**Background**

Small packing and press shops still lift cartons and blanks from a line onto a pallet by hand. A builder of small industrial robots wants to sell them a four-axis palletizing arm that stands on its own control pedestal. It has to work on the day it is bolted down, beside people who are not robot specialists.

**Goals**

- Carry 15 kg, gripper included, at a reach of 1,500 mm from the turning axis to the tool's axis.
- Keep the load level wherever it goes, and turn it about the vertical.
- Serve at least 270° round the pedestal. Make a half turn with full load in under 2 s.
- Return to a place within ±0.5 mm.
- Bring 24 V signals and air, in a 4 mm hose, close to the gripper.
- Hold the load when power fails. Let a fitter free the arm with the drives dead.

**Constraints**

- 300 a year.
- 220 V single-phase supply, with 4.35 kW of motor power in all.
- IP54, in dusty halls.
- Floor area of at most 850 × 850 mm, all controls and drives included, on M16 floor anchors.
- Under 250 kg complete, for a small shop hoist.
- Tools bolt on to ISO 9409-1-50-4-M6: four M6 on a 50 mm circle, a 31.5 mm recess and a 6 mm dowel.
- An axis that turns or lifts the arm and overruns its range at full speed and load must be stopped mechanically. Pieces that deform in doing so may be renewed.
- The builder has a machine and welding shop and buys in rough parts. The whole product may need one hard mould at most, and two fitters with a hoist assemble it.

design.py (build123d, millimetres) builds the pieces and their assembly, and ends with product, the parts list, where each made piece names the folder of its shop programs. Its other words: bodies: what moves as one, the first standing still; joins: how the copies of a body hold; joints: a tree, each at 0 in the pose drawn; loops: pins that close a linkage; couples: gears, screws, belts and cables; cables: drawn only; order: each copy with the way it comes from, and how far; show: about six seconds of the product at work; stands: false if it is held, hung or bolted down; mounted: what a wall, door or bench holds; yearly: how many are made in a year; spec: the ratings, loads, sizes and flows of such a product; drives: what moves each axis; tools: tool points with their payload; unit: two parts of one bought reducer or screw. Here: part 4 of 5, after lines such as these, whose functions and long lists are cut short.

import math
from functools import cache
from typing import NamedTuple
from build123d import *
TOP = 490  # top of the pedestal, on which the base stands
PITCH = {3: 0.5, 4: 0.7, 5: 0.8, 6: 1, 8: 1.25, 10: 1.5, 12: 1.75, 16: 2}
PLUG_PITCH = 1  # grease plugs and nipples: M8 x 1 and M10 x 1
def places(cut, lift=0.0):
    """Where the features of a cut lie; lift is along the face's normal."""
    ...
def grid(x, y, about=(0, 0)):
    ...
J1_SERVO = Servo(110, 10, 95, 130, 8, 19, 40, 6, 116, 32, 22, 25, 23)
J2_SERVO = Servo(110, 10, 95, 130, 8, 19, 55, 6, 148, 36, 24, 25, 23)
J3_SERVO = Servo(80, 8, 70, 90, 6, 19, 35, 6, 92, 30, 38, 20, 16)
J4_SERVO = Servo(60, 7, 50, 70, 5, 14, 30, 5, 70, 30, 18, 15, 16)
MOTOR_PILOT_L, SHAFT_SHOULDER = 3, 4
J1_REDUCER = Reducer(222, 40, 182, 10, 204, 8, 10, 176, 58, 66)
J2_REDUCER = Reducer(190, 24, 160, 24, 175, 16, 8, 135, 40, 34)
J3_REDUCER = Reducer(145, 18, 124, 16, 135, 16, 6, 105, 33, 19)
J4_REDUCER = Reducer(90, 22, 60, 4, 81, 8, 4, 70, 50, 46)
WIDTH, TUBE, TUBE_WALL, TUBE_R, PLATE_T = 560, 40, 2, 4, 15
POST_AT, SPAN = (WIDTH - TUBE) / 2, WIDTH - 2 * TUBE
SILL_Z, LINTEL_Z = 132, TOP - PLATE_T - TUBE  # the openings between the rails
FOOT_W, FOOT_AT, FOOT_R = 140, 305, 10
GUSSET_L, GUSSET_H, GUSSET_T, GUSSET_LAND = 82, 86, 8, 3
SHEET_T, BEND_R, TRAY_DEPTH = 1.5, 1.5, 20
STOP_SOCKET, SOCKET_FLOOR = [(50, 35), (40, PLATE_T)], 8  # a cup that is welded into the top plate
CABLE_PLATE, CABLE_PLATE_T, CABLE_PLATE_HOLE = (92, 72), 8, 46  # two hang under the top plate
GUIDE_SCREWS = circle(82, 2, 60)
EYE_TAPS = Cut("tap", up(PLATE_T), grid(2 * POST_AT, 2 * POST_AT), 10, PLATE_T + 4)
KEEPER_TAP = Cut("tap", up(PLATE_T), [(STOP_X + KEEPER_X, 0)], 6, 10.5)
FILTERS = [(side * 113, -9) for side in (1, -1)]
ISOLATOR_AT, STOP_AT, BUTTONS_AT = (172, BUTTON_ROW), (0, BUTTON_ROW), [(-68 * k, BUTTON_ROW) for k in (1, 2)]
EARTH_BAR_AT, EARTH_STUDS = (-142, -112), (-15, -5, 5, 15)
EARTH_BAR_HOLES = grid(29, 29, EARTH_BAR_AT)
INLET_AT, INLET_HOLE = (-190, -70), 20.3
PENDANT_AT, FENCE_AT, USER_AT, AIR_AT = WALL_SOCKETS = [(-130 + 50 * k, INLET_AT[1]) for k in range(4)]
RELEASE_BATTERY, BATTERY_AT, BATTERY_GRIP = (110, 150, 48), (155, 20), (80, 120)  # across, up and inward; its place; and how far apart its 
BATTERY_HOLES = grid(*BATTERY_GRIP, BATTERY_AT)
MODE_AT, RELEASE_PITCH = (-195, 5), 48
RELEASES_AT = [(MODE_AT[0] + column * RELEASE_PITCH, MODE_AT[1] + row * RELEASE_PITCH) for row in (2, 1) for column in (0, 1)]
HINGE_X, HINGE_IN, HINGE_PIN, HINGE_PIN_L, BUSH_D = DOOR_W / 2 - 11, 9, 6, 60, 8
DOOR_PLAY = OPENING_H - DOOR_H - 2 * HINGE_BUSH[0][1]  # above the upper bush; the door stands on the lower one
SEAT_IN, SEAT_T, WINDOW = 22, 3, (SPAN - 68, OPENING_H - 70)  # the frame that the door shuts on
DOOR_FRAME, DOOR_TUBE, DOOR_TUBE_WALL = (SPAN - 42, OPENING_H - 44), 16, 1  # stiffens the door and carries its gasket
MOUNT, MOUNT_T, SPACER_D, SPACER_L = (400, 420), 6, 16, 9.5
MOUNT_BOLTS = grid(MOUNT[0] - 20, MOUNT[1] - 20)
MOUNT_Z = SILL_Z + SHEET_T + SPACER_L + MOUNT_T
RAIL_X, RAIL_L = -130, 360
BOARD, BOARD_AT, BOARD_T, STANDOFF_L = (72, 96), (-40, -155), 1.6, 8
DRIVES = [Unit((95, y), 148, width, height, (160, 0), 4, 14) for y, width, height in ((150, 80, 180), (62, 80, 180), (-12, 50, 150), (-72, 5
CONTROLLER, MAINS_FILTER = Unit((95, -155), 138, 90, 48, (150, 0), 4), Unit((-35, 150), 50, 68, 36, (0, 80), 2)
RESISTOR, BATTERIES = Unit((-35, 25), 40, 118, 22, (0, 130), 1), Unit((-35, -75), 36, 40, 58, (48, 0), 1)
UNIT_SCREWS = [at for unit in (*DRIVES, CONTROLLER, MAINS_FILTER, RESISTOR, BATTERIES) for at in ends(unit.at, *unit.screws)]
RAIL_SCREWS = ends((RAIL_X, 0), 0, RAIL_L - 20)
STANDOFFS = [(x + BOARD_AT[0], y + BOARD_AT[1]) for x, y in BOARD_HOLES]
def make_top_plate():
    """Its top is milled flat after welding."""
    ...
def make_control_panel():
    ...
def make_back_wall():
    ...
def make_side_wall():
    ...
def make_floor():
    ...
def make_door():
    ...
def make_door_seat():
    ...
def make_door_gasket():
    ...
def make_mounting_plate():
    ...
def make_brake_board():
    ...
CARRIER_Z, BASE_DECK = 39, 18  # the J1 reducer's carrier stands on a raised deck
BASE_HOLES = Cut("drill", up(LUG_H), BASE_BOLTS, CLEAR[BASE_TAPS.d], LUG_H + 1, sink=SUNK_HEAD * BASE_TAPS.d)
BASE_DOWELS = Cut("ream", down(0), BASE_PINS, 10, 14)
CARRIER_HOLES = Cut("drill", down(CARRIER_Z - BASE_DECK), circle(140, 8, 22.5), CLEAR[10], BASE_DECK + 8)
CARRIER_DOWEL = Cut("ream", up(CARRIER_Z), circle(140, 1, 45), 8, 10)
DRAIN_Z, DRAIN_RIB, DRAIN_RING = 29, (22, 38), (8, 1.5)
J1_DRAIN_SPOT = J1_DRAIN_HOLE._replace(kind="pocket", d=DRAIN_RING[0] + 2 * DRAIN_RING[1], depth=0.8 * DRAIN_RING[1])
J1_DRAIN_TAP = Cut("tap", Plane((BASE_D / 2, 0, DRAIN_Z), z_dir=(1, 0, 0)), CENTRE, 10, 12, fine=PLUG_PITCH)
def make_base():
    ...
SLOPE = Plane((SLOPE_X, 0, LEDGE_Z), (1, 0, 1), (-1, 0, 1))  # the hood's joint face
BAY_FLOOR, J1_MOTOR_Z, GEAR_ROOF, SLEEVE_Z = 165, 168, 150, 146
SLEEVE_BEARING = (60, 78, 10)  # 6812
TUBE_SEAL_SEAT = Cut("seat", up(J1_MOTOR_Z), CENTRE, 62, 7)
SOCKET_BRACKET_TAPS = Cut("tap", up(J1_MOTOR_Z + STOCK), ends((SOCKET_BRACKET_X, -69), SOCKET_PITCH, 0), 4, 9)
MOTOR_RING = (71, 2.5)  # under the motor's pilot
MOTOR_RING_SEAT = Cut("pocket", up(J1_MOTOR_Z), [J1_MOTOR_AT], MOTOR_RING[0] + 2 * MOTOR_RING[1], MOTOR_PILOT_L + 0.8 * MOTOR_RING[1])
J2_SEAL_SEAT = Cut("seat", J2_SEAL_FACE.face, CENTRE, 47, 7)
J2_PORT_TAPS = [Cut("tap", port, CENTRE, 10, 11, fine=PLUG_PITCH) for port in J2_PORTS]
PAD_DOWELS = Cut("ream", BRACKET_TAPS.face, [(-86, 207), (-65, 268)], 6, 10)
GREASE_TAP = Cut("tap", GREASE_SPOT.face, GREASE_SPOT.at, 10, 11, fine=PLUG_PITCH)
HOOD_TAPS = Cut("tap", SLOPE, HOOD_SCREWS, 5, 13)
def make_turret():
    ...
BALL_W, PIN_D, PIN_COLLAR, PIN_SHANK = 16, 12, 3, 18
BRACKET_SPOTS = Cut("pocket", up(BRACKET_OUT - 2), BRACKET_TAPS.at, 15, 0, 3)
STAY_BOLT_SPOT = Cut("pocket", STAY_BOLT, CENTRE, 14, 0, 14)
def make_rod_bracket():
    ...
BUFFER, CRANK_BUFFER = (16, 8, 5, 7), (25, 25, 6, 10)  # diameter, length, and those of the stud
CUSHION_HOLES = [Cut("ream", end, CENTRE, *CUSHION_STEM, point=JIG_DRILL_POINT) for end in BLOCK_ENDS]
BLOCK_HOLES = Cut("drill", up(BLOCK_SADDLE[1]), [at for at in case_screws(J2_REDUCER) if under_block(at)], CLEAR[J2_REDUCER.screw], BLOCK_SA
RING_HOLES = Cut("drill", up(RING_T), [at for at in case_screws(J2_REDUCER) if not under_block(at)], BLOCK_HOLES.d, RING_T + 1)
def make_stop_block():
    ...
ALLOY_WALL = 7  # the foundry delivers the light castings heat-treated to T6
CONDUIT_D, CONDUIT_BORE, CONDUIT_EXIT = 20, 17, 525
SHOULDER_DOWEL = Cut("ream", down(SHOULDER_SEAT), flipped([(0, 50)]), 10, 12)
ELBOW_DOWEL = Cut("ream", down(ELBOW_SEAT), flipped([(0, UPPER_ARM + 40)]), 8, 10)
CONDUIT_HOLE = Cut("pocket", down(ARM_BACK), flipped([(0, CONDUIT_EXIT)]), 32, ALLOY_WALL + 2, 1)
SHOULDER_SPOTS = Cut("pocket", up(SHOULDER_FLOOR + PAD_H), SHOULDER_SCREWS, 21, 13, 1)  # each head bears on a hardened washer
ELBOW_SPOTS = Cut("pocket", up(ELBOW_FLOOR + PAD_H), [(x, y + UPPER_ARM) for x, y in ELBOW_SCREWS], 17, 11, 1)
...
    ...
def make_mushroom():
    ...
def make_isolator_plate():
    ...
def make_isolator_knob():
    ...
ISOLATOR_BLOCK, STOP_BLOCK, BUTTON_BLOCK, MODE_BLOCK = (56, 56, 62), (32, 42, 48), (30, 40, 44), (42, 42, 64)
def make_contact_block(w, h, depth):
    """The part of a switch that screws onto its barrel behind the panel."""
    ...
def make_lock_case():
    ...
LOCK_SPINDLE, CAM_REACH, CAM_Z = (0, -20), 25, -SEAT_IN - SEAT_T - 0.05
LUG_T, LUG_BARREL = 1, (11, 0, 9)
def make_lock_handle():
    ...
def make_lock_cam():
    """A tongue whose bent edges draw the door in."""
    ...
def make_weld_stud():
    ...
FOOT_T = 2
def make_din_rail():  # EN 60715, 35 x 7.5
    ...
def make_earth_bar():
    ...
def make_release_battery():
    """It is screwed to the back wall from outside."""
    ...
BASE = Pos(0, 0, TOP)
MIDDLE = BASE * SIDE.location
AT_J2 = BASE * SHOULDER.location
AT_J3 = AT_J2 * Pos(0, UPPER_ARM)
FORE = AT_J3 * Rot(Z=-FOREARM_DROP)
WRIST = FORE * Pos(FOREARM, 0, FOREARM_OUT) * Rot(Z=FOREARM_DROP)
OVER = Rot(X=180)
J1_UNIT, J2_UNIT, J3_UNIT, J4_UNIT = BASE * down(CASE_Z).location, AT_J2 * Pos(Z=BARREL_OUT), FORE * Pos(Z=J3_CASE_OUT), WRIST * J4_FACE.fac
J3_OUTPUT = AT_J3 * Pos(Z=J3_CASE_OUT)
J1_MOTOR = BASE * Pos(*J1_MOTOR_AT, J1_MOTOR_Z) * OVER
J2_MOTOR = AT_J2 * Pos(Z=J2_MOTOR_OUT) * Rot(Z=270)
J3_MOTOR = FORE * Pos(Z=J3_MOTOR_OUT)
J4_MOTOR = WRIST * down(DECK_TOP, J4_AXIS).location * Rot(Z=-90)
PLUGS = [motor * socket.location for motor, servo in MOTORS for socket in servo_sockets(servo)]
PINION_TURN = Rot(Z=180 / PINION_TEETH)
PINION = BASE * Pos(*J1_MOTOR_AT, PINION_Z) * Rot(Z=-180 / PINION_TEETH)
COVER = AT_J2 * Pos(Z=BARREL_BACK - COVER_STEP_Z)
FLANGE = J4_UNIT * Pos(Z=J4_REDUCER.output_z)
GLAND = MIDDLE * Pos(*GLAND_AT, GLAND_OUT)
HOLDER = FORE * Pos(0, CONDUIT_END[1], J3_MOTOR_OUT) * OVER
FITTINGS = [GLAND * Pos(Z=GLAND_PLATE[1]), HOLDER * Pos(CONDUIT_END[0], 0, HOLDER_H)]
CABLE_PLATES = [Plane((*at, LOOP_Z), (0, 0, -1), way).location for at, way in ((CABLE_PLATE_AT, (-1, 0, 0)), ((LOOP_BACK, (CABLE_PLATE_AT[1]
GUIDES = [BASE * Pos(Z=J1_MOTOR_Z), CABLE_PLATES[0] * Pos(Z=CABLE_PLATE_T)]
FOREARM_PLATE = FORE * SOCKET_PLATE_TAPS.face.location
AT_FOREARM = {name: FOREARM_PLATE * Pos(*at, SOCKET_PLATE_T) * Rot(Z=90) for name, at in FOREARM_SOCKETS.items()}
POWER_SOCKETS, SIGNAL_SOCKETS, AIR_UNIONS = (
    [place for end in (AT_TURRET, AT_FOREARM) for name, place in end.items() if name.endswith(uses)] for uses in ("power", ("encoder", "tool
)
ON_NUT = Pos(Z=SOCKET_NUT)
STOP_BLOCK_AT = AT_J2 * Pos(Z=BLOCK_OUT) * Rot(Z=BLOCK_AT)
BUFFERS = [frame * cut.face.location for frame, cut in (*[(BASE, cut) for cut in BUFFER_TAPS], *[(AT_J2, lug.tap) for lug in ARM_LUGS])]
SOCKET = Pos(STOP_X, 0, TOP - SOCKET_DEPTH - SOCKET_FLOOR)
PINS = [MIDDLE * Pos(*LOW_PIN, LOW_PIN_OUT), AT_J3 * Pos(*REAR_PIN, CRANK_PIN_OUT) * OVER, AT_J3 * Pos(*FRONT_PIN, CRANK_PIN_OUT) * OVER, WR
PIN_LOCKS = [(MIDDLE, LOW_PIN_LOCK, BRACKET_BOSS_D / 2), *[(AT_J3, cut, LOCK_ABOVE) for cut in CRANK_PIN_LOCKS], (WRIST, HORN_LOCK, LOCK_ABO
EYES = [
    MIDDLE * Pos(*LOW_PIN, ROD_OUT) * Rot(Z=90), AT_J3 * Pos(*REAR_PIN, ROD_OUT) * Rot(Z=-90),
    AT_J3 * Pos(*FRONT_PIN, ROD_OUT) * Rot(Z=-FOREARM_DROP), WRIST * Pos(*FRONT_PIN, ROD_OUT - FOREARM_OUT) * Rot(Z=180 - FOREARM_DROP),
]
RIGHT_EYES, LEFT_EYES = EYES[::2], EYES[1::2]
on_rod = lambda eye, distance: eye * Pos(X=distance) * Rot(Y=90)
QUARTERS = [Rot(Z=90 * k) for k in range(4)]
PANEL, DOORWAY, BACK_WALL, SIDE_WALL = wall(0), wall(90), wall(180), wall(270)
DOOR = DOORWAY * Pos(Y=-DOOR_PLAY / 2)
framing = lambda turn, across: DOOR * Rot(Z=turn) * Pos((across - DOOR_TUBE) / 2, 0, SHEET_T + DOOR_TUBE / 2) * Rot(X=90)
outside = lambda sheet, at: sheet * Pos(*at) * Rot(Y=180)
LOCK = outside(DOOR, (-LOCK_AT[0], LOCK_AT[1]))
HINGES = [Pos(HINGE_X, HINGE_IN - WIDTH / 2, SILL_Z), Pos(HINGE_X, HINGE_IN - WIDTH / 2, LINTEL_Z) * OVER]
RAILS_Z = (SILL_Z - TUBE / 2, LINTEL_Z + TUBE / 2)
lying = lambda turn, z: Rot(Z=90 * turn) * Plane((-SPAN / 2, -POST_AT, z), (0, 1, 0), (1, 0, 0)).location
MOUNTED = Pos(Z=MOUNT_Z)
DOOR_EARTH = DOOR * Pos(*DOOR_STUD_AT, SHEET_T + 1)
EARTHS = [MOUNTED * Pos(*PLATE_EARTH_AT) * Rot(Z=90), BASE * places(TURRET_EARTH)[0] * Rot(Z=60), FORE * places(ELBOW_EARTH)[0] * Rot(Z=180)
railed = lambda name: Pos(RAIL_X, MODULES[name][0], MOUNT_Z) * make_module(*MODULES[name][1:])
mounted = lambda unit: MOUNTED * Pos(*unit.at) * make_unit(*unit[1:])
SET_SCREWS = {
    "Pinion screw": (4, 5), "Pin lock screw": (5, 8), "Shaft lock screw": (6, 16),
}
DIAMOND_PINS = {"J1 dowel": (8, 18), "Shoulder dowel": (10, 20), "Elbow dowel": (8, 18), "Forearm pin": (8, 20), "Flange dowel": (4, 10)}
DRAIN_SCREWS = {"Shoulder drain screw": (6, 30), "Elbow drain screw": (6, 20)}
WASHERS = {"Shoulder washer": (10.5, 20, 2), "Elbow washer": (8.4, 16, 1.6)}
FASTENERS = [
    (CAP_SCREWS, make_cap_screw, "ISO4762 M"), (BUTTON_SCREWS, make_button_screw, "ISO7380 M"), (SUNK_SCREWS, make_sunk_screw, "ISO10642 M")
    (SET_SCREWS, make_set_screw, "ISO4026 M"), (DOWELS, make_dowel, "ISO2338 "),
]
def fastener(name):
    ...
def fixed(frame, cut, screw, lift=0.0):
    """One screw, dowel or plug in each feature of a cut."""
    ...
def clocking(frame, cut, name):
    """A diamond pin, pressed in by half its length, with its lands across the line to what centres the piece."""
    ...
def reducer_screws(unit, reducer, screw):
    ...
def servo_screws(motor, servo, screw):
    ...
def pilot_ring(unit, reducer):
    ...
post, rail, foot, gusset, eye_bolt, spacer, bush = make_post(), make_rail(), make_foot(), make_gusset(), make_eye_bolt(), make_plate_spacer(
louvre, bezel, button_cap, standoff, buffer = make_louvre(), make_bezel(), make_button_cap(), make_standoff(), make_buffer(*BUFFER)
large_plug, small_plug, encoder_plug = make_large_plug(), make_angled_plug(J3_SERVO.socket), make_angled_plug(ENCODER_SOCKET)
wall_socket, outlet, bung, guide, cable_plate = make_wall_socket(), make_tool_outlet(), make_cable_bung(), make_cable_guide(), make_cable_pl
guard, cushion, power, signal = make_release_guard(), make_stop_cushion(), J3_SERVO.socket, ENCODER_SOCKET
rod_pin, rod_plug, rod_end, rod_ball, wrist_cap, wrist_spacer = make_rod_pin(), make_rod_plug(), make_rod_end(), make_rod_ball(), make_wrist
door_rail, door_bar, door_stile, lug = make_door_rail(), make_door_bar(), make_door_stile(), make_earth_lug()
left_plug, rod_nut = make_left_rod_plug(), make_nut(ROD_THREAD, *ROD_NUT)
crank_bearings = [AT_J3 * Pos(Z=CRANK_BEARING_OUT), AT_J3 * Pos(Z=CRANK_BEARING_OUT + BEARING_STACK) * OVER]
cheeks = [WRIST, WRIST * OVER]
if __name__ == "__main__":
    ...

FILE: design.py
    assembly = Compound(children=[
        *[turn * Pos(FOOT_AT, FOOT_AT) * foot for turn in QUARTERS],  # Foot
        *[turn * Pos(POST_AT, POST_AT, PLATE_T) * post for turn in QUARTERS],  # Post
        *[turn * Pos(POST_AT, POST_AT, PLATE_T) * Rot(Z=way) * Pos(TUBE / 2, GUSSET_T / 2) * Rot(X=90) * gusset for turn in QUARTERS for way in (0, 90)],  # Gusset
        *[lying(turn, z) * rail for z in RAILS_Z for turn in (1, 2, 3)],  # Rail
        *[lying(0, z) * door_rail for z in RAILS_Z],  # Door rail
        Pos(Z=TOP - PLATE_T) * make_top_plate(),  # Top plate-1
        Pos(Z=SILL_Z) * make_floor(),  # Floor-1
        SOCKET * make_stop_socket(),  # Stop socket-1
        *[place * cable_plate for place in CABLE_PLATES],  # Cable plate
        CABLE_PLATES[1] * Pos(Z=CABLE_PLATE_T) * make_grommet(CABLE_PLATE_HOLE, CABLE_PLATE_T + 2, CABLE_PLATE_HOLE - 4),  # Loop grommet-1
        PANEL * make_control_panel(),  # Control panel-1
        BACK_WALL * make_back_wall(),  # Back wall-1
        SIDE_WALL * make_side_wall(),  # Side wall-1
        DOORWAY * Pos(Z=SEAT_IN) * make_door_seat(),  # Door seat-1
        *[Pos(*at, SILL_Z + SHEET_T) * spacer for at in MOUNT_BOLTS],  # Plate spacer
        *[Pos(*at, TOP) * Rot(Z=90) * eye_bolt for at in EYE_TAPS.at],  # Eye bolt
        DOOR * make_door(),  # Door-1
        *[framing(turn, DOOR_FRAME[1]) * door_bar for turn in (90, 270)],  # Door bar
        *[framing(turn, DOOR_FRAME[0]) * door_stile for turn in (0, 180)],  # Door stile
        DOOR * Pos(Z=SHEET_T + DOOR_TUBE) * make_door_gasket(),  # Door gasket-1
        LOCK * make_lock_case(),  # Lock case-1
        LOCK * make_lock_handle(),  # Lock handle-1
        LOCK * Pos(*LOCK_SPINDLE, CAM_Z) * make_lock_cam(),  # Lock cam-1
        LOCK * Pos(*LOCK_SPINDLE, CAM_Z - 3) * OVER * fastener("Cam screw"),  # Cam screw-1
        *[hinge * Pos(Z=play) * bush for hinge, play in zip(HINGES, (0, DOOR_PLAY))],  # Hinge bush
        *[hinge * Pos(Z=-depth) * make_dowel(HINGE_PIN, HINGE_PIN_L) for hinge, depth in zip(HINGES, (TUBE, TUBE + PLATE_T))],  # Hinge pin
        DOOR_EARTH * OVER * make_weld_stud(),  # Earth stud-1
        DOOR_EARTH * Pos(Z=LUG_T) * make_nut(4, 7, 3.2),  # Earth nut-1
        *[earth * lug for earth in (*EARTHS, DOOR_EARTH)],  # Earth lug
        *[earth * Pos(Z=LUG_T) * fastener("Earth screw") for earth in EARTHS],  # Earth screw
        outside(PANEL, FILTERS[0]) * louvre,  # Fan louvre-1
        outside(PANEL, FILTERS[1]) * louvre,  # Outlet louvre-1
        *[outside(PANEL, at) * Pos(Z=LOUVRE_GROOVE - LOUVRE_FOAM) * make_louvre_gasket() for at in FILTERS],  # Louvre gasket
        outside(PANEL, FILTERS[0]) * make_fan(),  # Fan-1
        outside(PANEL, ISOLATOR_AT) * make_isolator_plate(),  # Isolator plate-1
        outside(PANEL, ISOLATOR_AT) * make_isolator_knob(),  # Isolator knob-1
        outside(PANEL, ISOLATOR_AT) * make_contact_block(*ISOLATOR_BLOCK),  # Isolator contacts-1
        outside(PANEL, STOP_AT) * make_stop_collar(),  # Stop collar-1
        outside(PANEL, STOP_AT) * make_mushroom(),  # Stop mushroom-1
        outside(PANEL, STOP_AT) * make_contact_block(*STOP_BLOCK),  # Stop contacts-1
        *[outside(PANEL, at) * bezel for at in BUTTONS_AT],  # Button bezel
        outside(PANEL, BUTTONS_AT[0]) * button_cap,  # Start button-1
        outside(PANEL, BUTTONS_AT[1]) * button_cap,  # Off button-1
        *[outside(PANEL, at) * make_contact_block(*BUTTON_BLOCK) for at in BUTTONS_AT],  # Button contacts
        PANEL * Pos(*EARTH_BAR_AT, SHEET_T) * make_earth_bar(),  # Earth bar-1
        *[outside(PANEL, at) * fastener("Earth bar screw") for at in EARTH_BAR_HOLES],  # Earth bar screw
        BACK_WALL * Pos(*BATTERY_AT, SHEET_T) * make_release_battery(),  # Release battery-1
        *[outside(BACK_WALL, at) * fastener("Battery screw") for at in BATTERY_HOLES],  # Battery screw
        outside(BACK_WALL, INLET_AT) * make_gland(20, 11, 24),  # Mains gland-1
        outside(BACK_WALL, PENDANT_AT) * wall_socket,  # Pendant socket-1
        outside(BACK_WALL, FENCE_AT) * wall_socket,  # Fence socket-1
        outside(BACK_WALL, USER_AT) * wall_socket,  # User socket-1
        outside(BACK_WALL, AIR_AT) * wall_socket,  # Air inlet-1
        *[BACK_WALL * Pos(*at, SHEET_T) * make_nut(20, 26, 5) for at in (INLET_AT, *WALL_SOCKETS)],  # Wall nut
        outside(SIDE_WALL, MODE_AT) * make_mode_lock(),  # Mode lock-1
        outside(SIDE_WALL, MODE_AT) * make_mode_key(),  # Mode key-1
        outside(SIDE_WALL, MODE_AT) * make_contact_block(*MODE_BLOCK),  # Mode contacts-1
        *[outside(SIDE_WALL, at) * guard for at in RELEASES_AT],  # Release guard
        *[outside(SIDE_WALL, at) * button_cap for at in RELEASES_AT],  # Release button
        *[outside(SIDE_WALL, at) * make_contact_block(*BUTTON_BLOCK) for at in RELEASES_AT],  # Release contacts
        Pos(Z=MOUNT_Z - MOUNT_T) * make_mounting_plate(),  # Mounting plate-1
        *[Pos(*at, SILL_Z) * OVER * fastener("Plate screw") for at in MOUNT_BOLTS],  # Plate screw
        *[mounted(drive) for drive in DRIVES[:2]],  # Large drive
        *[mounted(drive) for drive in DRIVES[2:]],  # Small drive
        mounted(CONTROLLER),  # Controller-1
        mounted(MAINS_FILTER),  # Mains filter-1
        mounted(RESISTOR),  # Braking resistor-1
        mounted(BATTERIES),  # Encoder batteries-1
        *[MOUNTED * Pos(*at, FOOT_T) * fastener("Unit screw") for at in UNIT_SCREWS],  # Unit screw
        MOUNTED * Pos(RAIL_X) * make_din_rail(),  # DIN rail-1
        *[MOUNTED * Pos(*at, 1) * fastener("Rail screw") for at in RAIL_SCREWS],  # Rail screw
        railed("Terminals-1"),  # Terminals-1
        railed("Breaker-1"),  # Breaker-1
        *[railed(name) for name in ("Contactor-1", "Contactor-2")],  # Contactor
        railed("Safety relay-1"),  # Safety relay-1
        railed("Control breaker-1"),  # Control breaker-1
        railed("Power supply-1"),  # Power supply-1
        railed("IO module-1"),  # IO module-1
        *[Pos(*at, MOUNT_Z - MOUNT_T) * standoff for at in STANDOFFS],  # Standoff
        MOUNTED * Pos(*BOARD_AT, STANDOFF_L) * make_brake_board(),  # Brake board-1
        *[MOUNTED * Pos(*at, STANDOFF_L + BOARD_T) * fastener("Board screw") for at in STANDOFFS],  # Board screw
        # J1
        BASE * make_base(),  # Base-1
        *fixed(BASE, BASE_HOLES, fastener("Base screw")),  # Base screw
        *fixed(BASE, BASE_DOWELS, fastener("Base dowel"), -12),  # Base dowel
        SOCKET * Pos(Z=SOCKET_FLOOR) * make_stop_bar(),  # Stop bar-1
        BASE * Pos(*KEEPER_TAP.at[0]) * make_ring(*END_WASHER),  # Stop bar keeper-1
        BASE * Pos(*KEEPER_TAP.at[0], END_WASHER[2]) * fastener("Stop bar screw"),  # Stop bar screw-1
        J1_UNIT * make_reducer_carrier(J1_REDUCER, J1_CARRIER_TAPS, J1_DOWEL),  # J1 reducer carrier-1
        J1_UNIT * make_reducer_case(J1_REDUCER),  # J1 reducer case-1
        BASE * make_j1_sleeve(),  # J1 reducer input-1
        pilot_ring(J1_UNIT, J1_REDUCER),  # J1 O-ring-1
        *reducer_screws(J1_UNIT, J1_REDUCER, fastener("J1 case screw")),  # J1 case screw
        *fixed(BASE, CARRIER_HOLES, fastener("J1 carrier screw")),  # J1 carrier screw

        *fixed(BASE, J1_DRAIN_SPOT, make_o_ring(*DRAIN_RING), -J1_DRAIN_SPOT.depth / 2),  # Drain O-ring
        *fixed(BASE, J1_DRAIN_TAP, make_set_screw(J1_DRAIN_TAP.d, 8), -1),  # Drain plug
        *clocking(BASE, CARRIER_DOWEL, "J1 dowel"),  # J1 dowel
        BASE * Pos(Z=CARRIER_Z) * make_cable_tube(),  # Cable tube-1
        BASE * Pos(Z=CARRIER_Z - TUBE_FLANGE[1]) * OVER * make_grommet(TUBE_BORE, 12, TUBE_BORE - 2),  # Tube grommet-1
        *[place * guide for place in GUIDES],  # Cable guide
        *[place * Pos(*at, GUIDE_FOOT[1]) * fastener("Guide screw") for place in GUIDES for at in GUIDE_SCREWS],  # Guide screw
        *[place * Pos(Z=GUIDE_SHELF[1]) * bung for place in GUIDES],  # Cable bung
        *[place * make_cable_clamp() for place in GUIDES],  # Cable clamp
        *[screw for place in GUIDES for screw in fixed(place, CLAMP_HOLES, fastener("Clamp screw"))],  # Clamp screw
        *[nut for place in GUIDES for nut in fixed(place, CLAMP_HOLES, OVER * make_nut(5, 8, 4.7), -CLAMP_HOLES.depth)],  # Clamp nut
        BASE * make_socket_bracket(),  # Socket bracket-1
        BASE * Pos(Z=CARRIER_Z + 5.75) * make_o_ring(*TUBE_RING),  # Tube O-ring-1
        *fixed(BASE * Pos(Z=CARRIER_Z), TUBE_HOLES, fastener("Tube screw")),  # Tube screw
        BASE * Pos(Z=GEAR_Z) * make_centre_gear(),  # Centre gear-1
        *fixed(BASE * Pos(Z=GEAR_Z), GEAR_HOLES, fastener("Gear screw")),  # Gear screw
        BASE * Pos(Z=SLEEVE_Z) * bearing_rings(*SLEEVE_BEARING)[0],  # Sleeve bearing inner-1
        BASE * Pos(Z=SLEEVE_Z) * bearing_rings(*SLEEVE_BEARING)[1],  # Sleeve bearing outer-1
        BASE * Pos(Z=J1_MOTOR_Z) * OVER * make_lip_seal(TUBE_D, TUBE_SEAL_SEAT.d, TUBE_SEAL_SEAT.depth),  # Tube seal-1
        BASE * make_turret(),  # Turret-1
        *[place * buffer for place in BUFFERS],  # Buffer
        *[BASE * cut.face.location * Pos(*cut.at[0]) * make_plug_screw(10, 15) for cut in (GREASE_TAP, *J2_PORT_TAPS)],  # Turret grease plug
        J1_MOTOR * Pos(Z=(MOTOR_PILOT_L + MOTOR_RING_SEAT.depth) / 2) * make_o_ring(*MOTOR_RING),  # Motor O-ring-1
        J1_MOTOR * make_stator(J1_SERVO),  # J1 motor-1
        J1_MOTOR * make_brake(J1_SERVO),  # J1 brake-1
        J1_MOTOR * make_encoder(J1_SERVO),  # J1 encoder-1
        J1_MOTOR * PINION_TURN * make_rotor(J1_SERVO),  # J1 rotor-1
        PINION * make_pinion(),  # Pinion-1
        PINION * OVER * make_ring(*END_WASHER),  # Pinion washer-1
        PINION * OVER * Pos(Z=END_WASHER[2]) * fastener("J1 input screw"),  # J1 input screw-1
        *fixed(PINION, PINION_LOCK, fastener("Pinion screw"), J1_SERVO.shaft / 2 + 0.4 * J1_SERVO.key + 5 - PINION_HUB[0] / 2),  # Pinion screw
        *servo_screws(J1_MOTOR, J1_SERVO, fastener("J1 motor screw")),  # J1 motor screw
        BASE * SLOPE.location * make_hood(),  # Hood-1
        *fixed(BASE, HOOD_TAPS, fastener("Hood screw"), HOOD_T),  # Hood screw
        GLAND * make_gland_plate(),  # Gland plate-1
        *fixed(GLAND, GLAND_PLATE_SPOTS, fastener("Gland plate screw"), -GLAND_PLATE_SPOTS.depth),  # Gland plate screw
        *[place * make_gland(GLAND_THREAD, CONDUIT_D, 36, CONDUIT_BORE) for place in FITTINGS],  # Conduit gland
        *[place * OVER * Pos(Z=t) * make_nut(GLAND_THREAD, 40, 5) for place, t in zip(FITTINGS, (GLAND_PLATE[1], HOLDER_T))],  # Gland nut
        *fixed(BASE, PAD_DOWELS, fastener("Bracket dowel"), -8),  # Bracket dowel
        MIDDLE * make_rod_bracket(),  # Rod bracket-1
        *fixed(MIDDLE, BRACKET_SPOTS, fastener("Bracket screw")),  # Bracket screw
        BASE * make_bracket_stay(),  # Bracket stay-1
        *fixed(BASE, STAY_SPOTS, fastener("Stay screw"), -STAY_SPOTS.depth),  # Stay screw
        *fixed(MIDDLE, STAY_BOLT_SPOT, fastener("Stay bolt")),  # Stay bolt
        # J2
        J2_UNIT * make_reducer_case(J2_REDUCER),  # J2 reducer case-1
        J2_UNIT * make_reducer_carrier(J2_REDUCER, J2_CARRIER_TAPS, J2_DOWEL),  # J2 reducer carrier-1
        pilot_ring(J2_UNIT, J2_REDUCER),  # J2 O-ring-1
        *fixed(STOP_BLOCK_AT, RING_HOLES, fastener("J2 case screw")),  # J2 case screw
        STOP_BLOCK_AT * make_stop_block(),  # Stop block-1
        *fixed(STOP_BLOCK_AT, BLOCK_HOLES, fastener("Stop block screw")),  # Stop block screw
        *[STOP_BLOCK_AT * hole.face.location * cushion for hole in CUSHION_HOLES],  # Stop cushion
        *fixed(BASE, J2_SEAL_SEAT, make_lip_seal(32, 47, 7), -7),  # J2 seal
        J2_MOTOR * make_stator(J2_SERVO),  # J2 motor-1
        J2_MOTOR * make_brake(J2_SERVO),  # J2 brake-1
        J2_MOTOR * make_encoder(J2_SERVO),  # J2 encoder-1
        J2_MOTOR * make_rotor(J2_SERVO),  # J2 rotor-1
        J2_MOTOR * make_input(J2_SERVO, J2_INPUT),  # J2 input gear-1
        J2_MOTOR * Pos(Z=input_end(J2_SERVO, J2_INPUT)) * fastener("J2 input screw"),  # J2 input screw-1
        *servo_screws(J2_MOTOR, J2_SERVO, fastener("J2 motor screw")),  # J2 motor screw
        COVER * make_motor_cover(),  # Motor cover-1
        *fixed(COVER, COVER_HOLES, fastener("Cover screw")),  # Cover screw
        AT_J2 * make_upper_arm(),  # Upper arm-1
        *fixed(AT_J2, FACE_GROOVES[0], make_o_ring(*FACE_RINGS[0]), -FACE_GROOVE[1] / 2),  # Shoulder O-ring
        *fixed(AT_J2, FACE_GROOVES[1], make_o_ring(*FACE_RINGS[1]), -FACE_GROOVE[1] / 2),  # Elbow O-ring
        *[ring for seat in DRAIN_RING_SEATS for ring in fixed(AT_J2, seat, make_o_ring(*ARM_DRAIN_RING), -seat.depth / 2)],  # Arm drain O-ring
        *fixed(AT_J2, SHOULDER_SPOTS, make_ring(*WASHERS["Shoulder washer"]), -SHOULDER_SPOTS.depth),  # Shoulder washer
        *fixed(AT_J2, SHOULDER_SPOTS, fastener("Shoulder screw"), WASHERS["Shoulder washer"][2] - SHOULDER_SPOTS.depth),  # Shoulder screw
        *fixed(AT_J2, DRAIN_SPOTS[0], make_cap_screw(*DRAIN_SCREWS["Shoulder drain screw"]), -DRAIN_SPOTS[0].depth),  # Shoulder drain screw
        *clocking(AT_J2, SHOULDER_DOWEL, "Shoulder dowel"),  # Shoulder dowel
        *fixed(AT_J2, CONDUIT_HOLE, make_grommet(CONDUIT_HOLE.d, ALLOY_WALL, CONDUIT_D + 7)),  # Arm grommet
        # J3
        J3_OUTPUT * make_reducer_carrier(J3_REDUCER, J3_CARRIER_TAPS, J3_DOWEL),  # J3 reducer carrier-1
        *fixed(AT_J2, ELBOW_SPOTS, make_ring(*WASHERS["Elbow washer"]), -ELBOW_SPOTS.depth),  # Elbow washer
        *fixed(AT_J2, ELBOW_SPOTS, fastener("Elbow screw"), WASHERS["Elbow washer"][2] - ELBOW_SPOTS.depth),  # Elbow screw
        *fixed(AT_J2, DRAIN_SPOTS[1], make_cap_screw(*DRAIN_SCREWS["Elbow drain screw"]), -DRAIN_SPOTS[1].depth),  # Elbow drain screw
        *clocking(AT_J2, ELBOW_DOWEL, "Elbow dowel"),  # Elbow dowel
        J3_UNIT * make_reducer_case(J3_REDUCER),  # J3 reducer case-1
        pilot_ring(J3_UNIT, J3_REDUCER),  # J3 O-ring-1
        *reducer_screws(J3_UNIT, J3_REDUCER, fastener("J3 case screw")),  # J3 case screw
        FORE * make_elbow_housing(),  # Elbow housing-1
        *[FORE * cut.face.location * make_plug_screw(8, 12) for cut in J3_PORT_TAPS],  # Elbow grease plug
        *fixed(FORE, J3_SEAL_SEAT, make_lip_seal(32, 47, 7), -7),  # J3 seal
        J3_MOTOR * make_stator(J3_SERVO),  # J3 motor-1
        J3_MOTOR * make_brake(J3_SERVO),  # J3 brake-1
        J3_MOTOR * make_encoder(J3_SERVO),  # J3 encoder-1
        J3_MOTOR * make_rotor(J3_SERVO),  # J3 rotor-1
        J3_MOTOR * make_input(J3_SERVO, J3_INPUT),  # J3 input gear-1
        J3_MOTOR * Pos(Z=input_end(J3_SERVO, J3_INPUT)) * fastener("J3 input screw"),  # J3 input screw-1
        *servo_screws(J3_MOTOR, J3_SERVO, fastener("J3 motor screw")),  # J3 motor screw
        HOLDER * make_conduit_bracket(),  # Conduit bracket-1
        *fixed(FORE, HOLDER_TAPS, fastener("Conduit bracket screw"), HOLDER_T),  # Conduit bracket screw
        *fixed(FORE, POST_TAP, make_stop_post()),  # Stop post
        *fixed(FORE, POST_TAP, fastener("Stop post screw"), STOP_POST[0][1]),  # Stop post screw
        FORE * make_forearm(),  # Forearm-1
        *fixed(FORE, JOINT_TAPS, fastener("Forearm screw"), JOINT_T),  # Forearm screw
        *fixed(FORE, JOINT_DOWELS._replace(at=JOINT_DOWELS.at[:1]), fastener("Forearm dowel"), -10),  # Forearm dowel
        *clocking(FORE, JOINT_DOWELS._replace(at=JOINT_DOWELS.at[1:]), "Forearm pin"),  # Forearm pin
        *fixed(FORE, WINDOW_HOLE, make_grommet(WINDOW_D, FOREARM_WALL - 1, 16)),  # Forearm grommet
        FOREARM_PLATE * make_socket_plate(),  # Socket plate-1
        *fixed(FORE, OUTLET_TAPS[0], outlet),  # Tool socket
        *fixed(FORE, OUTLET_TAPS[1], outlet),  # Air outlet
        # crank and rods
        AT_J3 * Pos(Z=STUB_OUT) * make_crank_stub(),  # Crank stub-1
        AT_J3 * Pos(Z=CRANK_BEARING_OUT + BEARING_STACK) * make_ring(10.5, 25, 4),  # Stub washer-1
        AT_J3 * Pos(Z=CRANK_BEARING_OUT + BEARING_STACK + 4) * fastener("Stub screw"),  # Stub screw-1
        *[at * taper_rings(*CRANK_BEARING)[0] for at in crank_bearings],  # Crank bearing inner
        *[at * taper_rings(*CRANK_BEARING)[1] for at in crank_bearings],  # Crank bearing outer
        crank_bearings[0] * Pos(Z=CRANK_BEARING[2]) * make_inner_spacer(),  # Inner spacer-1
        AT_J3 * Pos(Z=HUB_BACK) * make_lip_seal(*CRANK_SEAL),  # Crank seal-1
        AT_J3 * make_crank(),  # Crank-1
        *fixed(AT_J3, CRANK_LUG.tap, make_buffer(*CRANK_BUFFER)),  # Crank buffer
        AT_J3 * Pos(Z=HUB_SHOULDER + BEARING_GAP - SHIM_T) * make_ring(*CRANK_SHIM),  # Crank shim-1
        AT_J3 * Pos(Z=CRANK_FACE) * make_crank_cap(),  # Crank cap-1
        *fixed(AT_J3, HUB_TAPS, fastener("Crank cap screw"), CAP_T - 3),  # Crank cap screw
        *[pin * rod_pin for pin in PINS],  # Rod pin
        *[frame * places(cut, PIN_D / 2 + SET_SCREWS["Pin lock screw"][1] - off)[0] * fastener("Pin lock screw") for frame, cut, off in PIN_LOCKS],  # Pin lock screw
        *[pin * Pos(Z=PIN_COLLAR + BALL_W) * make_ring(6.4, 18, 1.6) for pin in PINS],  # Pin washer
        *[pin * Pos(Z=PIN_COLLAR + BALL_W + 1.6) * fastener("Pin screw") for pin in PINS],  # Pin screw
        *[eye * rod_ball for eye in RIGHT_EYES],  # Rod ball
        *[eye * rod_end for eye in RIGHT_EYES],  # Rod end
        *[on_rod(eye, EYE_L) * rod_nut for eye in RIGHT_EYES],  # Rod nut
        *[on_rod(eye, PLUG_SHOULDER) * rod_plug for eye in RIGHT_EYES],  # Rod plug
        *[eye * rod_ball for eye in LEFT_EYES],  # Left rod ball
        *[eye * rod_end for eye in LEFT_EYES],  # Left rod end
        *[on_rod(eye, EYE_L) * rod_nut for eye in LEFT_EYES],  # Left rod nut
        *[on_rod(eye, PLUG_SHOULDER) * left_plug for eye in LEFT_EYES],  # Left rod plug
        on_rod(EYES[0], PLUG_SHOULDER + PLUG_BODY) * make_rear_rod(),  # Rear rod-1
        on_rod(EYES[2], PLUG_SHOULDER + PLUG_BODY) * make_top_rod(),  # Top rod-1
        # wrist and J4
        WRIST * make_wrist_bracket(),  # Wrist bracket-1
        *fixed(WRIST, CROSS_PIN_HOLE, make_dowel(*CROSS_PIN), -CROSS_PIN[1] - 3),  # Cross pin
        *fixed(WRIST, CROSS_PIN_HOLE, make_ring(*WRIST_BUFFER), -FORK_OUT - WRIST_BUFFER[2] / 2),  # Wrist buffer
        WRIST * Pos(Z=-WRIST_SHAFT[0][1] / 2) * make_wrist_shaft(),  # Wrist shaft-1
        *fixed(FORE, TIP_LOCK, fastener("Shaft lock screw"), WRIST_SHAFT_D / 2 + 16 - TIP_H / 2),  # Shaft lock screw
        *[cheek * Pos(Z=TIP_W / 2) * wrist_spacer for cheek in cheeks],  # Wrist spacer
        *[cheek * Pos(Z=WRIST_SEAL_OUT) * make_lip_seal(*WRIST_SEAL) for cheek in cheeks],  # Wrist seal
        *[cheek * Pos(Z=WRIST_BEARING_OUT) * taper_rings(*WRIST_BEARING)[0] for cheek in cheeks],  # Wrist bearing inner
        *[cheek * Pos(Z=WRIST_BEARING_OUT) * taper_rings(*WRIST_BEARING)[1] for cheek in cheeks],  # Wrist bearing outer
        *[cheek * Pos(Z=WRIST_SHIM_OUT) * make_ring(*WRIST_SHIM) for cheek in cheeks],  # Wrist shim
        *[cheek * Pos(Z=PIVOT_OUT) * wrist_cap for cheek in cheeks],  # Wrist cap
        *[screw for taps in PIVOT_TAPS for screw in fixed(WRIST, taps, fastener("Wrist cap screw"), CAP_T - 3)],  # Wrist cap screw
        J4_UNIT * make_circular_spline(),  # J4 reducer case-1
        J4_UNIT * make_flexspline(),  # J4 reducer output-1
        J4_UNIT * Pos(Z=-(J4_REDUCER.pilot_l + J4_SEAT.depth) / 2) * make_o_ring(*J4_RING),  # J4 O-ring-1
        J4_MOTOR * Pos(Z=MOTOR_PILOT_L) * make_lip_seal(*J4_SEAL),  # J4 seal-1
        *reducer_screws(J4_UNIT, J4_REDUCER, fastener("J4 case screw")),  # J4 case screw
        J4_MOTOR * make_stator(J4_SERVO),  # J4 motor-1
        J4_MOTOR * make_brake(J4_SERVO),  # J4 brake-1
        J4_MOTOR * make_encoder(J4_SERVO),  # J4 encoder-1
        J4_MOTOR * make_rotor(J4_SERVO),  # J4 rotor-1
        J4_MOTOR * make_input(J4_SERVO, J4_INPUT),  # Wave generator-1
        J4_MOTOR * Pos(Z=input_end(J4_SERVO, J4_INPUT)) * fastener("J4 input screw"),  # J4 input screw-1
        *servo_screws(J4_MOTOR, J4_SERVO, fastener("J4 motor screw")),  # J4 motor screw
        FLANGE * make_tool_flange(),  # Tool flange-1
        *fixed(FLANGE, FLANGE_SPOTS, fastener("Flange screw"), -FLANGE_SPOTS.depth),  # Flange screw
        *clocking(FLANGE, FLANGE_PIN, "Flange dowel"),  # Flange dowel
        *[place * large_plug for place in PLUGS[0:4:2]],  # Large power plug
        *[place * small_plug for place in (*PLUGS[4::2], AT_FOREARM["J4 power"] * ON_NUT)],  # Small power plug
        *[place * encoder_plug for place in (*PLUGS[1::2], AT_FOREARM["J4 encoder"] * ON_NUT)],  # Encoder plug
        # where the harness parts
        AT_FOREARM["tool"] * ON_NUT * encoder_plug,  # Tool plug-1
        *[place * ON_NUT * make_straight_plug(power) for place in POWER_SOCKETS[:2]],  # Harness power plug
        *[place * ON_NUT * make_straight_plug(signal) for place in SIGNAL_SOCKETS[:3]],  # Harness signal plug
        *[place * make_panel_socket(power) for place in POWER_SOCKETS],  # Power socket
        *[place * make_panel_socket(signal) for place in SIGNAL_SOCKETS],  # Signal socket
        *[place * make_panel_socket(signal) for place in AIR_UNIONS],  # Air union
        *[place * make_nut(power, power + 3, SOCKET_NUT) for place in POWER_SOCKETS],  # Large panel nut
        *[place * make_nut(signal, signal + 3, SOCKET_NUT) for place in SIGNAL_SOCKETS + AIR_UNIONS],  # Small panel nut
        *[screw for frame, taps in ((BASE, SOCKET_BRACKET_TAPS), (FORE, SOCKET_PLATE_TAPS)) for screw in fixed(frame, taps, fastener("Socket plate screw"), SOCKET_PLATE_T)],  # Socket plate screw
    ])


# ---------------------------------------------------------------- parts list
ORANGE, GREY, BLACK, WHITE = "#ff7a00 paint", "#3b3c3f paint", "#262626 paint", "#e2e2e6 paint"
STEEL, SHEET, IRON, ALLOY, BAR = "mild steel S235", "steel DC01", "cast iron", "aluminium A356", "aluminium 6061-T6"

MADE = {
    **dict.fromkeys(["Foot", "Post", "Gusset", "Rail", "Door rail", "Top plate", "Plate spacer", "Stop socket", "Cable plate"], (STEEL, GREY)),
    **dict.fromkeys(["Floor", "Control panel", "Back wall", "Side wall", "Door seat"], (SHEET, GREY)),
    "Door": (SHEET, WHITE), **dict.fromkeys(["Door bar", "Door stile"], (STEEL, WHITE)), "Hinge bush": ("brass C360", "brass"),
    "Door gasket": ("foam", "black rubber"), "Cable bung": ("rubber NBR", "black rubber"),
    "Mounting plate": ("aluminium 5052-H32", "aluminium"), "Brake board": ("FR4", "green plastic"),
    **dict.fromkeys(["Base", "Turret", "Rod bracket"], (IRON, ORANGE)),
    **dict.fromkeys(["Upper arm", "Elbow housing", "Forearm", "Crank", "Wrist bracket"], (ALLOY, ORANGE)),
    **dict.fromkeys(["Bracket stay", "Rear rod", "Top rod", "Rod plug", "Left rod plug"], (STEEL, ORANGE)), "Stop bar": ("structural steel S355", ORANGE),
    **dict.fromkeys(["Gland plate", "Crank cap", "Wrist cap"], (BAR, ORANGE)),
    **dict.fromkeys(["Cable tube", "Inner spacer", "Wrist spacer", "Rod pin", "Tool flange"], ("steel C45", "blackened steel")),
    "Stop block": ("alloy steel 42CrMo4", "blackened steel"), "Wrist shaft": ("alloy steel 42CrMo4", "steel"), "Stop cushion": ("aluminium 1050-H14", "aluminium"),
    "Crank stub": ("steel C45", "steel"), **dict.fromkeys(["Centre gear", "Pinion"], ("case-hardening steel 16MnCr5", "steel")),
    "Hood": ("ABS", "#2b2b2b plastic"), "Motor cover": ("aluminium 1050-H14", BLACK),
    **dict.fromkeys(["Cable guide", "Cable clamp"], ("PA12", "black plastic")), "Stop post": ("steel C45", ORANGE),
    **dict.fromkeys(["Conduit bracket", "Socket plate"], (SHEET, ORANGE)), "Socket bracket": (SHEET, "zinc steel"),
}


def thread(d, start, end, male=False, pitch=None):
    return {"male": male, "d": d, "pitch": pitch or PITCH[d], "from": list(start), "to": list(end)}


def tapped(*cuts):
    return [thread(cut.d, mouth.position, floor.position, pitch=cut.pitch) for cut in cuts for mouth, floor in zip(places(cut), places(cut, -cut.depth))]


def stem(d, length, pitch=None):
    return [thread(d, (0, 0, 0), (0, 0, -length), True, pitch)]


def bought(name, grams, finish="steel", material="steel", threads=None):
    return {"bought": name, "grams": grams, "finish": finish, "material": material, **({"threads": threads} if threads else {})}


def servo_pieces(axis, servo, name, brake, grams, cap=BLACK):
    name = f"AC servo motor {name}, 220 V, 3000 rpm, IP65, with 24 V brake of {brake} N m and 17-bit absolute encoder"
    sockets = [[thread(d, socket.offset(SOCKET_L).origin, socket.origin, True, 1)] for d, socket in zip((servo.socket, ENCODER_SOCKET), servo_sockets(servo))]
    shaft_end = [thread(SHAFT_TAP[servo], (0, 0, servo.shaft_l), (0, 0, servo.shaft_l - 16))]
    return {
        f"{axis} motor": bought(name, grams[0], BLACK), f"{axis} rotor": bought(name, grams[1], threads=shaft_end),
        f"{axis} brake": bought(name, grams[2], BLACK, threads=sockets[0]), f"{axis} encoder": bought(name, grams[3], cap, "aluminium", sockets[1]),
    }


def plastic(name, grams, colour="light grey", threads=None):
    return bought(name, grams, f"{colour} plastic", "PA6", threads)


def motor_plug(name, d, grams):
    return plastic(name, grams, "black", [thread(d, (0, 0, 1), (0, 0, SOCKET_L), pitch=1)])


def wall_fitting(name):
    return bought(name, 45, "nickel", "brass", stem(20, 14, 1.5))


def panel_fitting(name, d, grams):
    return bought(name, grams, "nickel", "brass", [thread(d, (0, 0, SOCKET_NUT + SOCKET_L), (0, 0, -SOCKET_PLATE_T), True, 1)])


def panel_nut(d, grams):
    return bought(f"panel nut M{d} x 1", grams, "nickel", "brass", [thread(d, (0, 0, 0), (0, 0, SOCKET_NUT), pitch=1)])


RV1, RV2, RV3 = "hollow cycloidal reducer 50C, 32.54:1, 490 N m", "cycloidal reducer 40E, 121:1, 412 N m", "cycloidal reducer 20E, 121:1, 167 N m"
WAVE, FAN, LOCK_UNIT = "strain wave reducer, size 20, 50:1, 25 N m", "filter fan 150 mm, 24 V 6 W, IP54", "flush quarter-turn cam lock 86 x 28"
ISOLATOR, STOP, BUTTON = "rotary handle for a switch-disconnector, 22 mm, IP65", "emergency stop head, 40 mm mushroom, twist release, IP65", "push-button head, 22 mm, IP65"
GUARDED, KEY_HEAD = "push-button head with full shroud, 22 mm, IP65", "key head, 22 mm, IP65, three positions, the third with spring return"
EYE, LEFT_EYE = (f"rod end M12, female, {hand} hand, ISO 12240-4" for hand in ("right", "left"))
EYE_THREAD = [thread(ROD_THREAD, (EYE_L, 0, 0), (EYE_L - 26, 0, 0))]
BARREL, BARREL_NUT = stem(22, 16, 1), [thread(22, (0, 0, -SHEET_T), (0, 0, -18), pitch=1)]
BOUGHT = {
    **{name: {"bought": f"{standard}{d}x{length}", "finish": "blackened steel"} for sizes, _, standard in FASTENERS for name, (d, length) in sizes.items()},
    **servo_pieces("J1", J1_SERVO, "110 frame, 1.5 kW, 4.8 N m", 10, (3600, 1300, 900, 200)),
    **servo_pieces("J2", J2_SERVO, "110 frame, 1.7 kW, 5.4 N m", 10, (4900, 1800, 1100, 200)),
    **servo_pieces("J3", J3_SERVO, "80 frame, 750 W, 2.4 N m", 3.2, (1900, 700, 550, 150)),
    **servo_pieces("J4", J4_SERVO, "60 frame, 400 W, 1.27 N m", 1.3, (700, 280, 250, 70), ORANGE),
    "Large power plug": motor_plug("keyed motor power plug M23, 6 poles, 630 V 30 A, IP67", J1_SERVO.socket, 110),
    "Small power plug": motor_plug("keyed motor power plug M16, angled, 6 poles, 630 V 14 A, IP67", J3_SERVO.socket, 45),
    "Encoder plug": motor_plug("keyed encoder plug M12, angled, 8 poles, screened, IP67", ENCODER_SOCKET, 25),
    "Tool plug": motor_plug("keyed plug M12, angled, 8 poles, IP67", ENCODER_SOCKET, 20),
    "Harness power plug": motor_plug("keyed motor power plug M16, straight, 6 poles, 630 V 14 A, IP67", J3_SERVO.socket, 35),
    "Harness signal plug": motor_plug("keyed plug M12, straight, 8 poles, screened, IP67", ENCODER_SOCKET, 20),
    "Power socket": panel_fitting("keyed panel socket M16, rear mounting, 6 poles, 630 V 14 A, IP67", J3_SERVO.socket, 25),
    "Signal socket": panel_fitting("keyed panel socket M12, rear mounting, 8 poles, screened, IP67", ENCODER_SOCKET, 14),
    "Air union": panel_fitting("push-in bulkhead union M12 x 1, rear mounting, for a 4 hose", ENCODER_SOCKET, 14),
    "Large panel nut": panel_nut(J3_SERVO.socket, 3), "Small panel nut": panel_nut(ENCODER_SOCKET, 2),
    "J1 reducer case": bought(RV1, 6000), "J1 reducer carrier": bought(RV1, 7700, threads=tapped(*J1_CARRIER_TAPS)), "J1 reducer input": bought(RV1, 900, threads=tapped(SLEEVE_TAPS)),
    "J2 reducer case": bought(RV2, 3900), "J2 reducer carrier": bought(RV2, 5200, threads=tapped(*J2_CARRIER_TAPS)), "J2 input gear": bought(RV2, 400),
    "J3 reducer case": bought(RV3, 1900), "J3 reducer carrier": bought(RV3, 2550, threads=tapped(*J3_CARRIER_TAPS)), "J3 input gear": bought(RV3, 250),
    "J4 reducer case": bought(WAVE, 450, ORANGE), "J4 reducer output": bought(WAVE, 450, ORANGE, threads=tapped(*J4_OUTPUT_TAPS)), "Wave generator": bought(WAVE, 100),
    **{f"{axis} O-ring": {"bought": f"ORING {ring_groove(unit)[0]}x{RING_CORD}"} for axis, unit in (("J1", J1_REDUCER), ("J2", J2_REDUCER), ("J3", J3_REDUCER))},
    **{name: {"bought": f"ORING {bore}x{cord}"} for name, (bore, cord) in (("Tube O-ring", TUBE_RING), ("Motor O-ring", MOTOR_RING), ("Drain O-ring", DRAIN_RING))},
    **{f"{name} O-ring": {"bought": f"ORING {bore}x{cord}"} for name, (bore, cord) in zip(("Shoulder", "Elbow", "Arm drain", "J4"), (*FACE_RINGS, ARM_DRAIN_RING, J4_RING))},
    "Tube seal": bought("radial lip seal 48 x 62 x 7, NBR", 14, "black rubber", "rubber NBR"),
    **dict.fromkeys(["J2 seal", "J3 seal"], bought("radial lip seal 32 x 47 x 7, FKM", 10, "black rubber", "rubber FKM")),
    **dict.fromkeys(["Sleeve bearing inner", "Sleeve bearing outer"], bought("ball bearing 6812, 60 x 78 x 10", 52)),
    **dict.fromkeys(["Crank bearing inner", "Crank bearing outer"], bought("tapered roller bearing 32004, 20 x 42 x 15, static rating 27 kN", 49)),
    **dict.fromkeys(["Wrist bearing inner", "Wrist bearing outer"], bought("tapered roller bearing 30202, 15 x 35 x 11.75, static rating 14.6 kN", 27)),
    **{name: bought("radial lip seal {} x {} x {}, NBR".format(*sizes), 7, "black rubber", "rubber NBR") for name, sizes in (("Crank seal", CRANK_SEAL), ("Wrist seal", WRIST_SEAL))},
    "J4 seal": bought("radial lip seal {} x {} x {}, FKM".format(*J4_SEAL), 12, "black rubber", "rubber FKM"),
    "Rod end": bought(EYE, 95, ORANGE, threads=EYE_THREAD), "Rod ball": bought(EYE, 25), "Rod nut": {"bought": "ISO4035 M12", "finish": ORANGE},
    # a thread's hand stands only in these names
    "Left rod end": bought(LEFT_EYE, 95, ORANGE, threads=EYE_THREAD), "Left rod ball": bought(LEFT_EYE, 25),
    "Left rod nut": bought("thin nut M12, left hand", 9, ORANGE, threads=[thread(ROD_THREAD, (0, 0, 0), (0, 0, ROD_NUT[1]))]),
    **{name: bought("laminated shim ring {:g} x {:g} x {:g}".format(*sizes), 1) for name, sizes in (("Crank shim", CRANK_SHIM), ("Wrist shim", WRIST_SHIM))},
    "Pin washer": bought("large washer M6, ISO 7093", 3, ORANGE), "Stub washer": bought("heavy washer M10, DIN 7349", 12),
    "Turret grease plug": bought("screw plug M10 x 1 with captive NBR seal", 8, "blackened steel", threads=stem(10, 8, PLUG_PITCH)),
    "Elbow grease plug": bought("screw plug M8 x 1 with captive NBR seal", 5, "blackened steel", threads=stem(8, 8, PLUG_PITCH)),
    "Drain plug": bought("taper screw plug M10 x 1, DIN 906", 4, "blackened steel", threads=stem(10, 8, PLUG_PITCH)),
    **{name: bought(f"socket screw M{d} x {length} with captive NBR seal", 8, "blackened steel", threads=stem(d, length)) for name, (d, length) in DRAIN_SCREWS.items()},
    **{name: bought("hardened washer {:g} x {:g} x {:g}, ISO 7089, 300 HV".format(*sizes), grams, ORANGE) for (name, sizes), grams in zip(WASHERS.items(), (3.6, 1.8))},
    "Pinion washer": bought("shaft end washer {:g} x {:g} x {:g}".format(*END_WASHER), 14),
    "Stop bar keeper": bought("shaft end washer {:g} x {:g} x {:g}".format(*END_WASHER), 14, ORANGE),
    **{name: bought("hardened and ground diamond dowel pin {} x {}, shank p6, head e8".format(*sizes), grams, "blackened steel") for (name, sizes), grams in zip(DIAMOND_PINS.items(), (5.5, 9.5, 5.5, 6, 0.8))},
    "Cross pin": bought("hardened dowel pin {} x {}, ISO 8734".format(*CROSS_PIN), 70),
    **{name: bought("polyurethane buffer {} x {}, 90 Shore A, stud M{}".format(*sizes), grams, "black rubber", "TPU", stem(*sizes[2:])) for name, sizes, grams in (("Buffer", BUFFER, 5), ("Crank buffer", CRANK_BUFFER, 22))},
    "Wrist buffer": bought("polyurethane sleeve {1} x {2}, 95 Shore A, for a 12 pin".format(*WRIST_BUFFER), 20, "black rubber", "TPU"),
    "Eye bolt": bought("eye bolt M10, DIN 580", 110, "zinc steel", threads=stem(10, 17)),
    "Arm grommet": bought("split grommet for a 32 hole", 5, "black rubber", "rubber EPDM"), "Forearm grommet": bought("split grommet for a 28 hole", 4, "black rubber", "rubber EPDM"),
    "Tube grommet": bought("grommet for a 40 hole", 5, "black rubber", "rubber EPDM"), "Loop grommet": bought("grommet for a 46 hole", 6, "black rubber", "rubber EPDM"),
    "Conduit gland": plastic("split conduit gland M32 for a 20 conduit, with a seal and grip for each cable, IP68", 40, "black", stem(GLAND_THREAD, 10, 1.5)),
    "Gland nut": plastic("gland locknut M32", 5, "black", [thread(GLAND_THREAD, (0, 0, 0), (0, 0, 5), pitch=1.5)]),
    "Mains gland": plastic("cable gland M20, IP68", 16, "black", stem(20, 10, 1.5)),
    "Pendant socket": wall_fitting("16-pole panel socket M20, with cap"), "Fence socket": wall_fitting("6-pole panel socket M20, with cap"),
    "User socket": wall_fitting("19-pole panel socket M20, with cap"), "Air inlet": wall_fitting("push-in bulkhead union M20, with an insert for a 4 hose"),
    "Tool socket": bought("4-pole panel socket M12 x 1, with cap", 12, "nickel", "brass", stem(12, 8, PLUG_PITCH)),
    "Air outlet": bought("push-in bulkhead union M12 x 1 for a 4 hose", 12, "nickel", "brass", stem(12, 8, PLUG_PITCH)),
    "Wall nut": plastic("gland locknut M20", 4, "black", [thread(20, (0, 0, 0), (0, 0, 5), pitch=1.5)]),
    "Hinge pin": bought(f"grooved pin {HINGE_PIN} x {HINGE_PIN_L}, ISO 8745", 13, "zinc steel"),
    "Lock case": bought(LOCK_UNIT, 90, "#55565a paint", "zinc"), "Lock cam": bought(f"cam {CAM_REACH} for a quarter-turn lock", 20, "zinc steel"),
    "Lock handle": bought(LOCK_UNIT, 40, "#77787c paint", "zinc", [thread(4, (*LOCK_SPINDLE, CAM_Z - 2.9), (*LOCK_SPINDLE, CAM_Z + 8))]),
    "Earth stud": bought("weld stud M4 x 10, ISO 13918", 1, threads=stem(4, 10)), "Earth nut": {"bought": "ISO4032 M4"}, "Clamp nut": {"bought": "ISO4032 M5"},
    "Earth lug": bought("earth ring lug M4, serrated", 2, "tin", "copper"),
    "Fan louvre": plastic(FAN, 130, "#c4c4c6"), "Fan": plastic(FAN, 220, "black"), "Outlet louvre": plastic("outlet filter 150 mm, IP54", 130, "#c4c4c6"),
    "Louvre gasket": bought("self-adhesive foam gasket for a 150 mm filter", 2, "black rubber", "foam"),
    "Isolator plate": plastic(ISOLATOR, 45, "#c4c4c6", BARREL), "Isolator knob": plastic(ISOLATOR, 25, "#c4c4c6"),
    "Isolator contacts": plastic("switch-disconnector, 2 poles, 250 V 32 A, with an unswitched earth terminal", 140, threads=BARREL_NUT),
    "Stop collar": plastic(STOP, 20, "#d4c41c", BARREL), "Stop mushroom": plastic(STOP, 18, "#d40f14"),
    "Stop contacts": plastic("contact block, 2 NC, 24 V 6 A", 40, "black", BARREL_NUT),
    "Button bezel": plastic(BUTTON, 14, "black", BARREL), "Start button": plastic(BUTTON, 5, "#12c81e"), "Off button": plastic(BUTTON, 5, "#c80f14"),
    "Button contacts": plastic("contact block, 1 NO and 1 NC, 24 V 6 A", 30, "black", BARREL_NUT),
    "Mode lock": plastic(KEY_HEAD, 45, "black", BARREL), "Mode key": bought(KEY_HEAD, 10, "nickel", "brass"),
    "Mode contacts": plastic("cam switch, three positions, 6 contacts with positive opening, break before make, 24 V 6 A", 80, "black", BARREL_NUT),
    "Release guard": plastic(GUARDED, 20, "black", BARREL), "Release button": plastic(GUARDED, 5, "black"),
    "Release contacts": plastic("contact block, 2 NO and 2 NC, break before make, 24 V 6 A", 40, "black", BARREL_NUT),
    "Earth bar": bought("earth terminal block with four M5 studs", 110, "brass", "brass", [thread(3, (*at, 0), (*at, 8)) for at in grid(29, 29)]),
    "Release battery": bought("24 V battery module, 1.2 Ah, sealed lead-acid, with a charger fed from 24 V and a 3 A fuse", 1600, "aluminium", "aluminium", [thread(4, (*at, 0), (*at, 8)) for at in grid(*BATTERY_GRIP)]),
    "Large drive": plastic("servo drive 220 V, 2 kW, 10 A, 30 A peak", 1900, "black"), "Small drive": plastic("servo drive 220 V, 750 W, 4.5 A, 13 A peak", 1000, "black"),
    "Controller": bought("robot controller, 4 axes, 24 V 15 W", 600, BLACK, "aluminium"), "Mains filter": bought("mains filter 250 V 30 A", 280, "zinc steel"),
    "Braking resistor": bought("braking resistor 40 ohm 200 W, with thermal cut-out", 260, "aluminium", "aluminium"),
    "Encoder batteries": plastic("encoder battery box, 3.6 V, with four fused primary cells", 110, "black"),
    "DIN rail": bought("top-hat rail 35 x 7.5, EN 60715", 120, "zinc steel"), "Standoff": {"bought": f"STANDOFF M3x{STANDOFF_L + MOUNT_T}"},
    "Terminals": plastic("distribution terminals 250 V 32 A", 90), "IO module": plastic("input and output module, 8 + 8 channels, 24 V 2 W", 150),
    "Breaker": plastic("circuit breaker, 2 poles, 250 V, C20", 220, "white"), "Control breaker": plastic("circuit breaker, 1 pole and neutral, 250 V, C6", 110, "white"),
    "Contactor": plastic("contactor 250 V 25 A, coil 24 V 5 W", 370),
    "Safety relay": plastic("safety relay, two channels, 24 V 2 W", 170, "yellow"), "Power supply": bought("power supply 220 V to 24 V, 10 A 240 W", 900, "aluminium", "aluminium"),
}
for name, finish in (("Wrist cap screw", "zinc steel"), ("Crank cap screw", "zinc steel"), ("J4 case screw", ORANGE), ("Gland plate screw", ORANGE), ("Base screw", ORANGE), ("Stop bar screw", ORANGE)):
    BOUGHT[name]["finish"] = finish
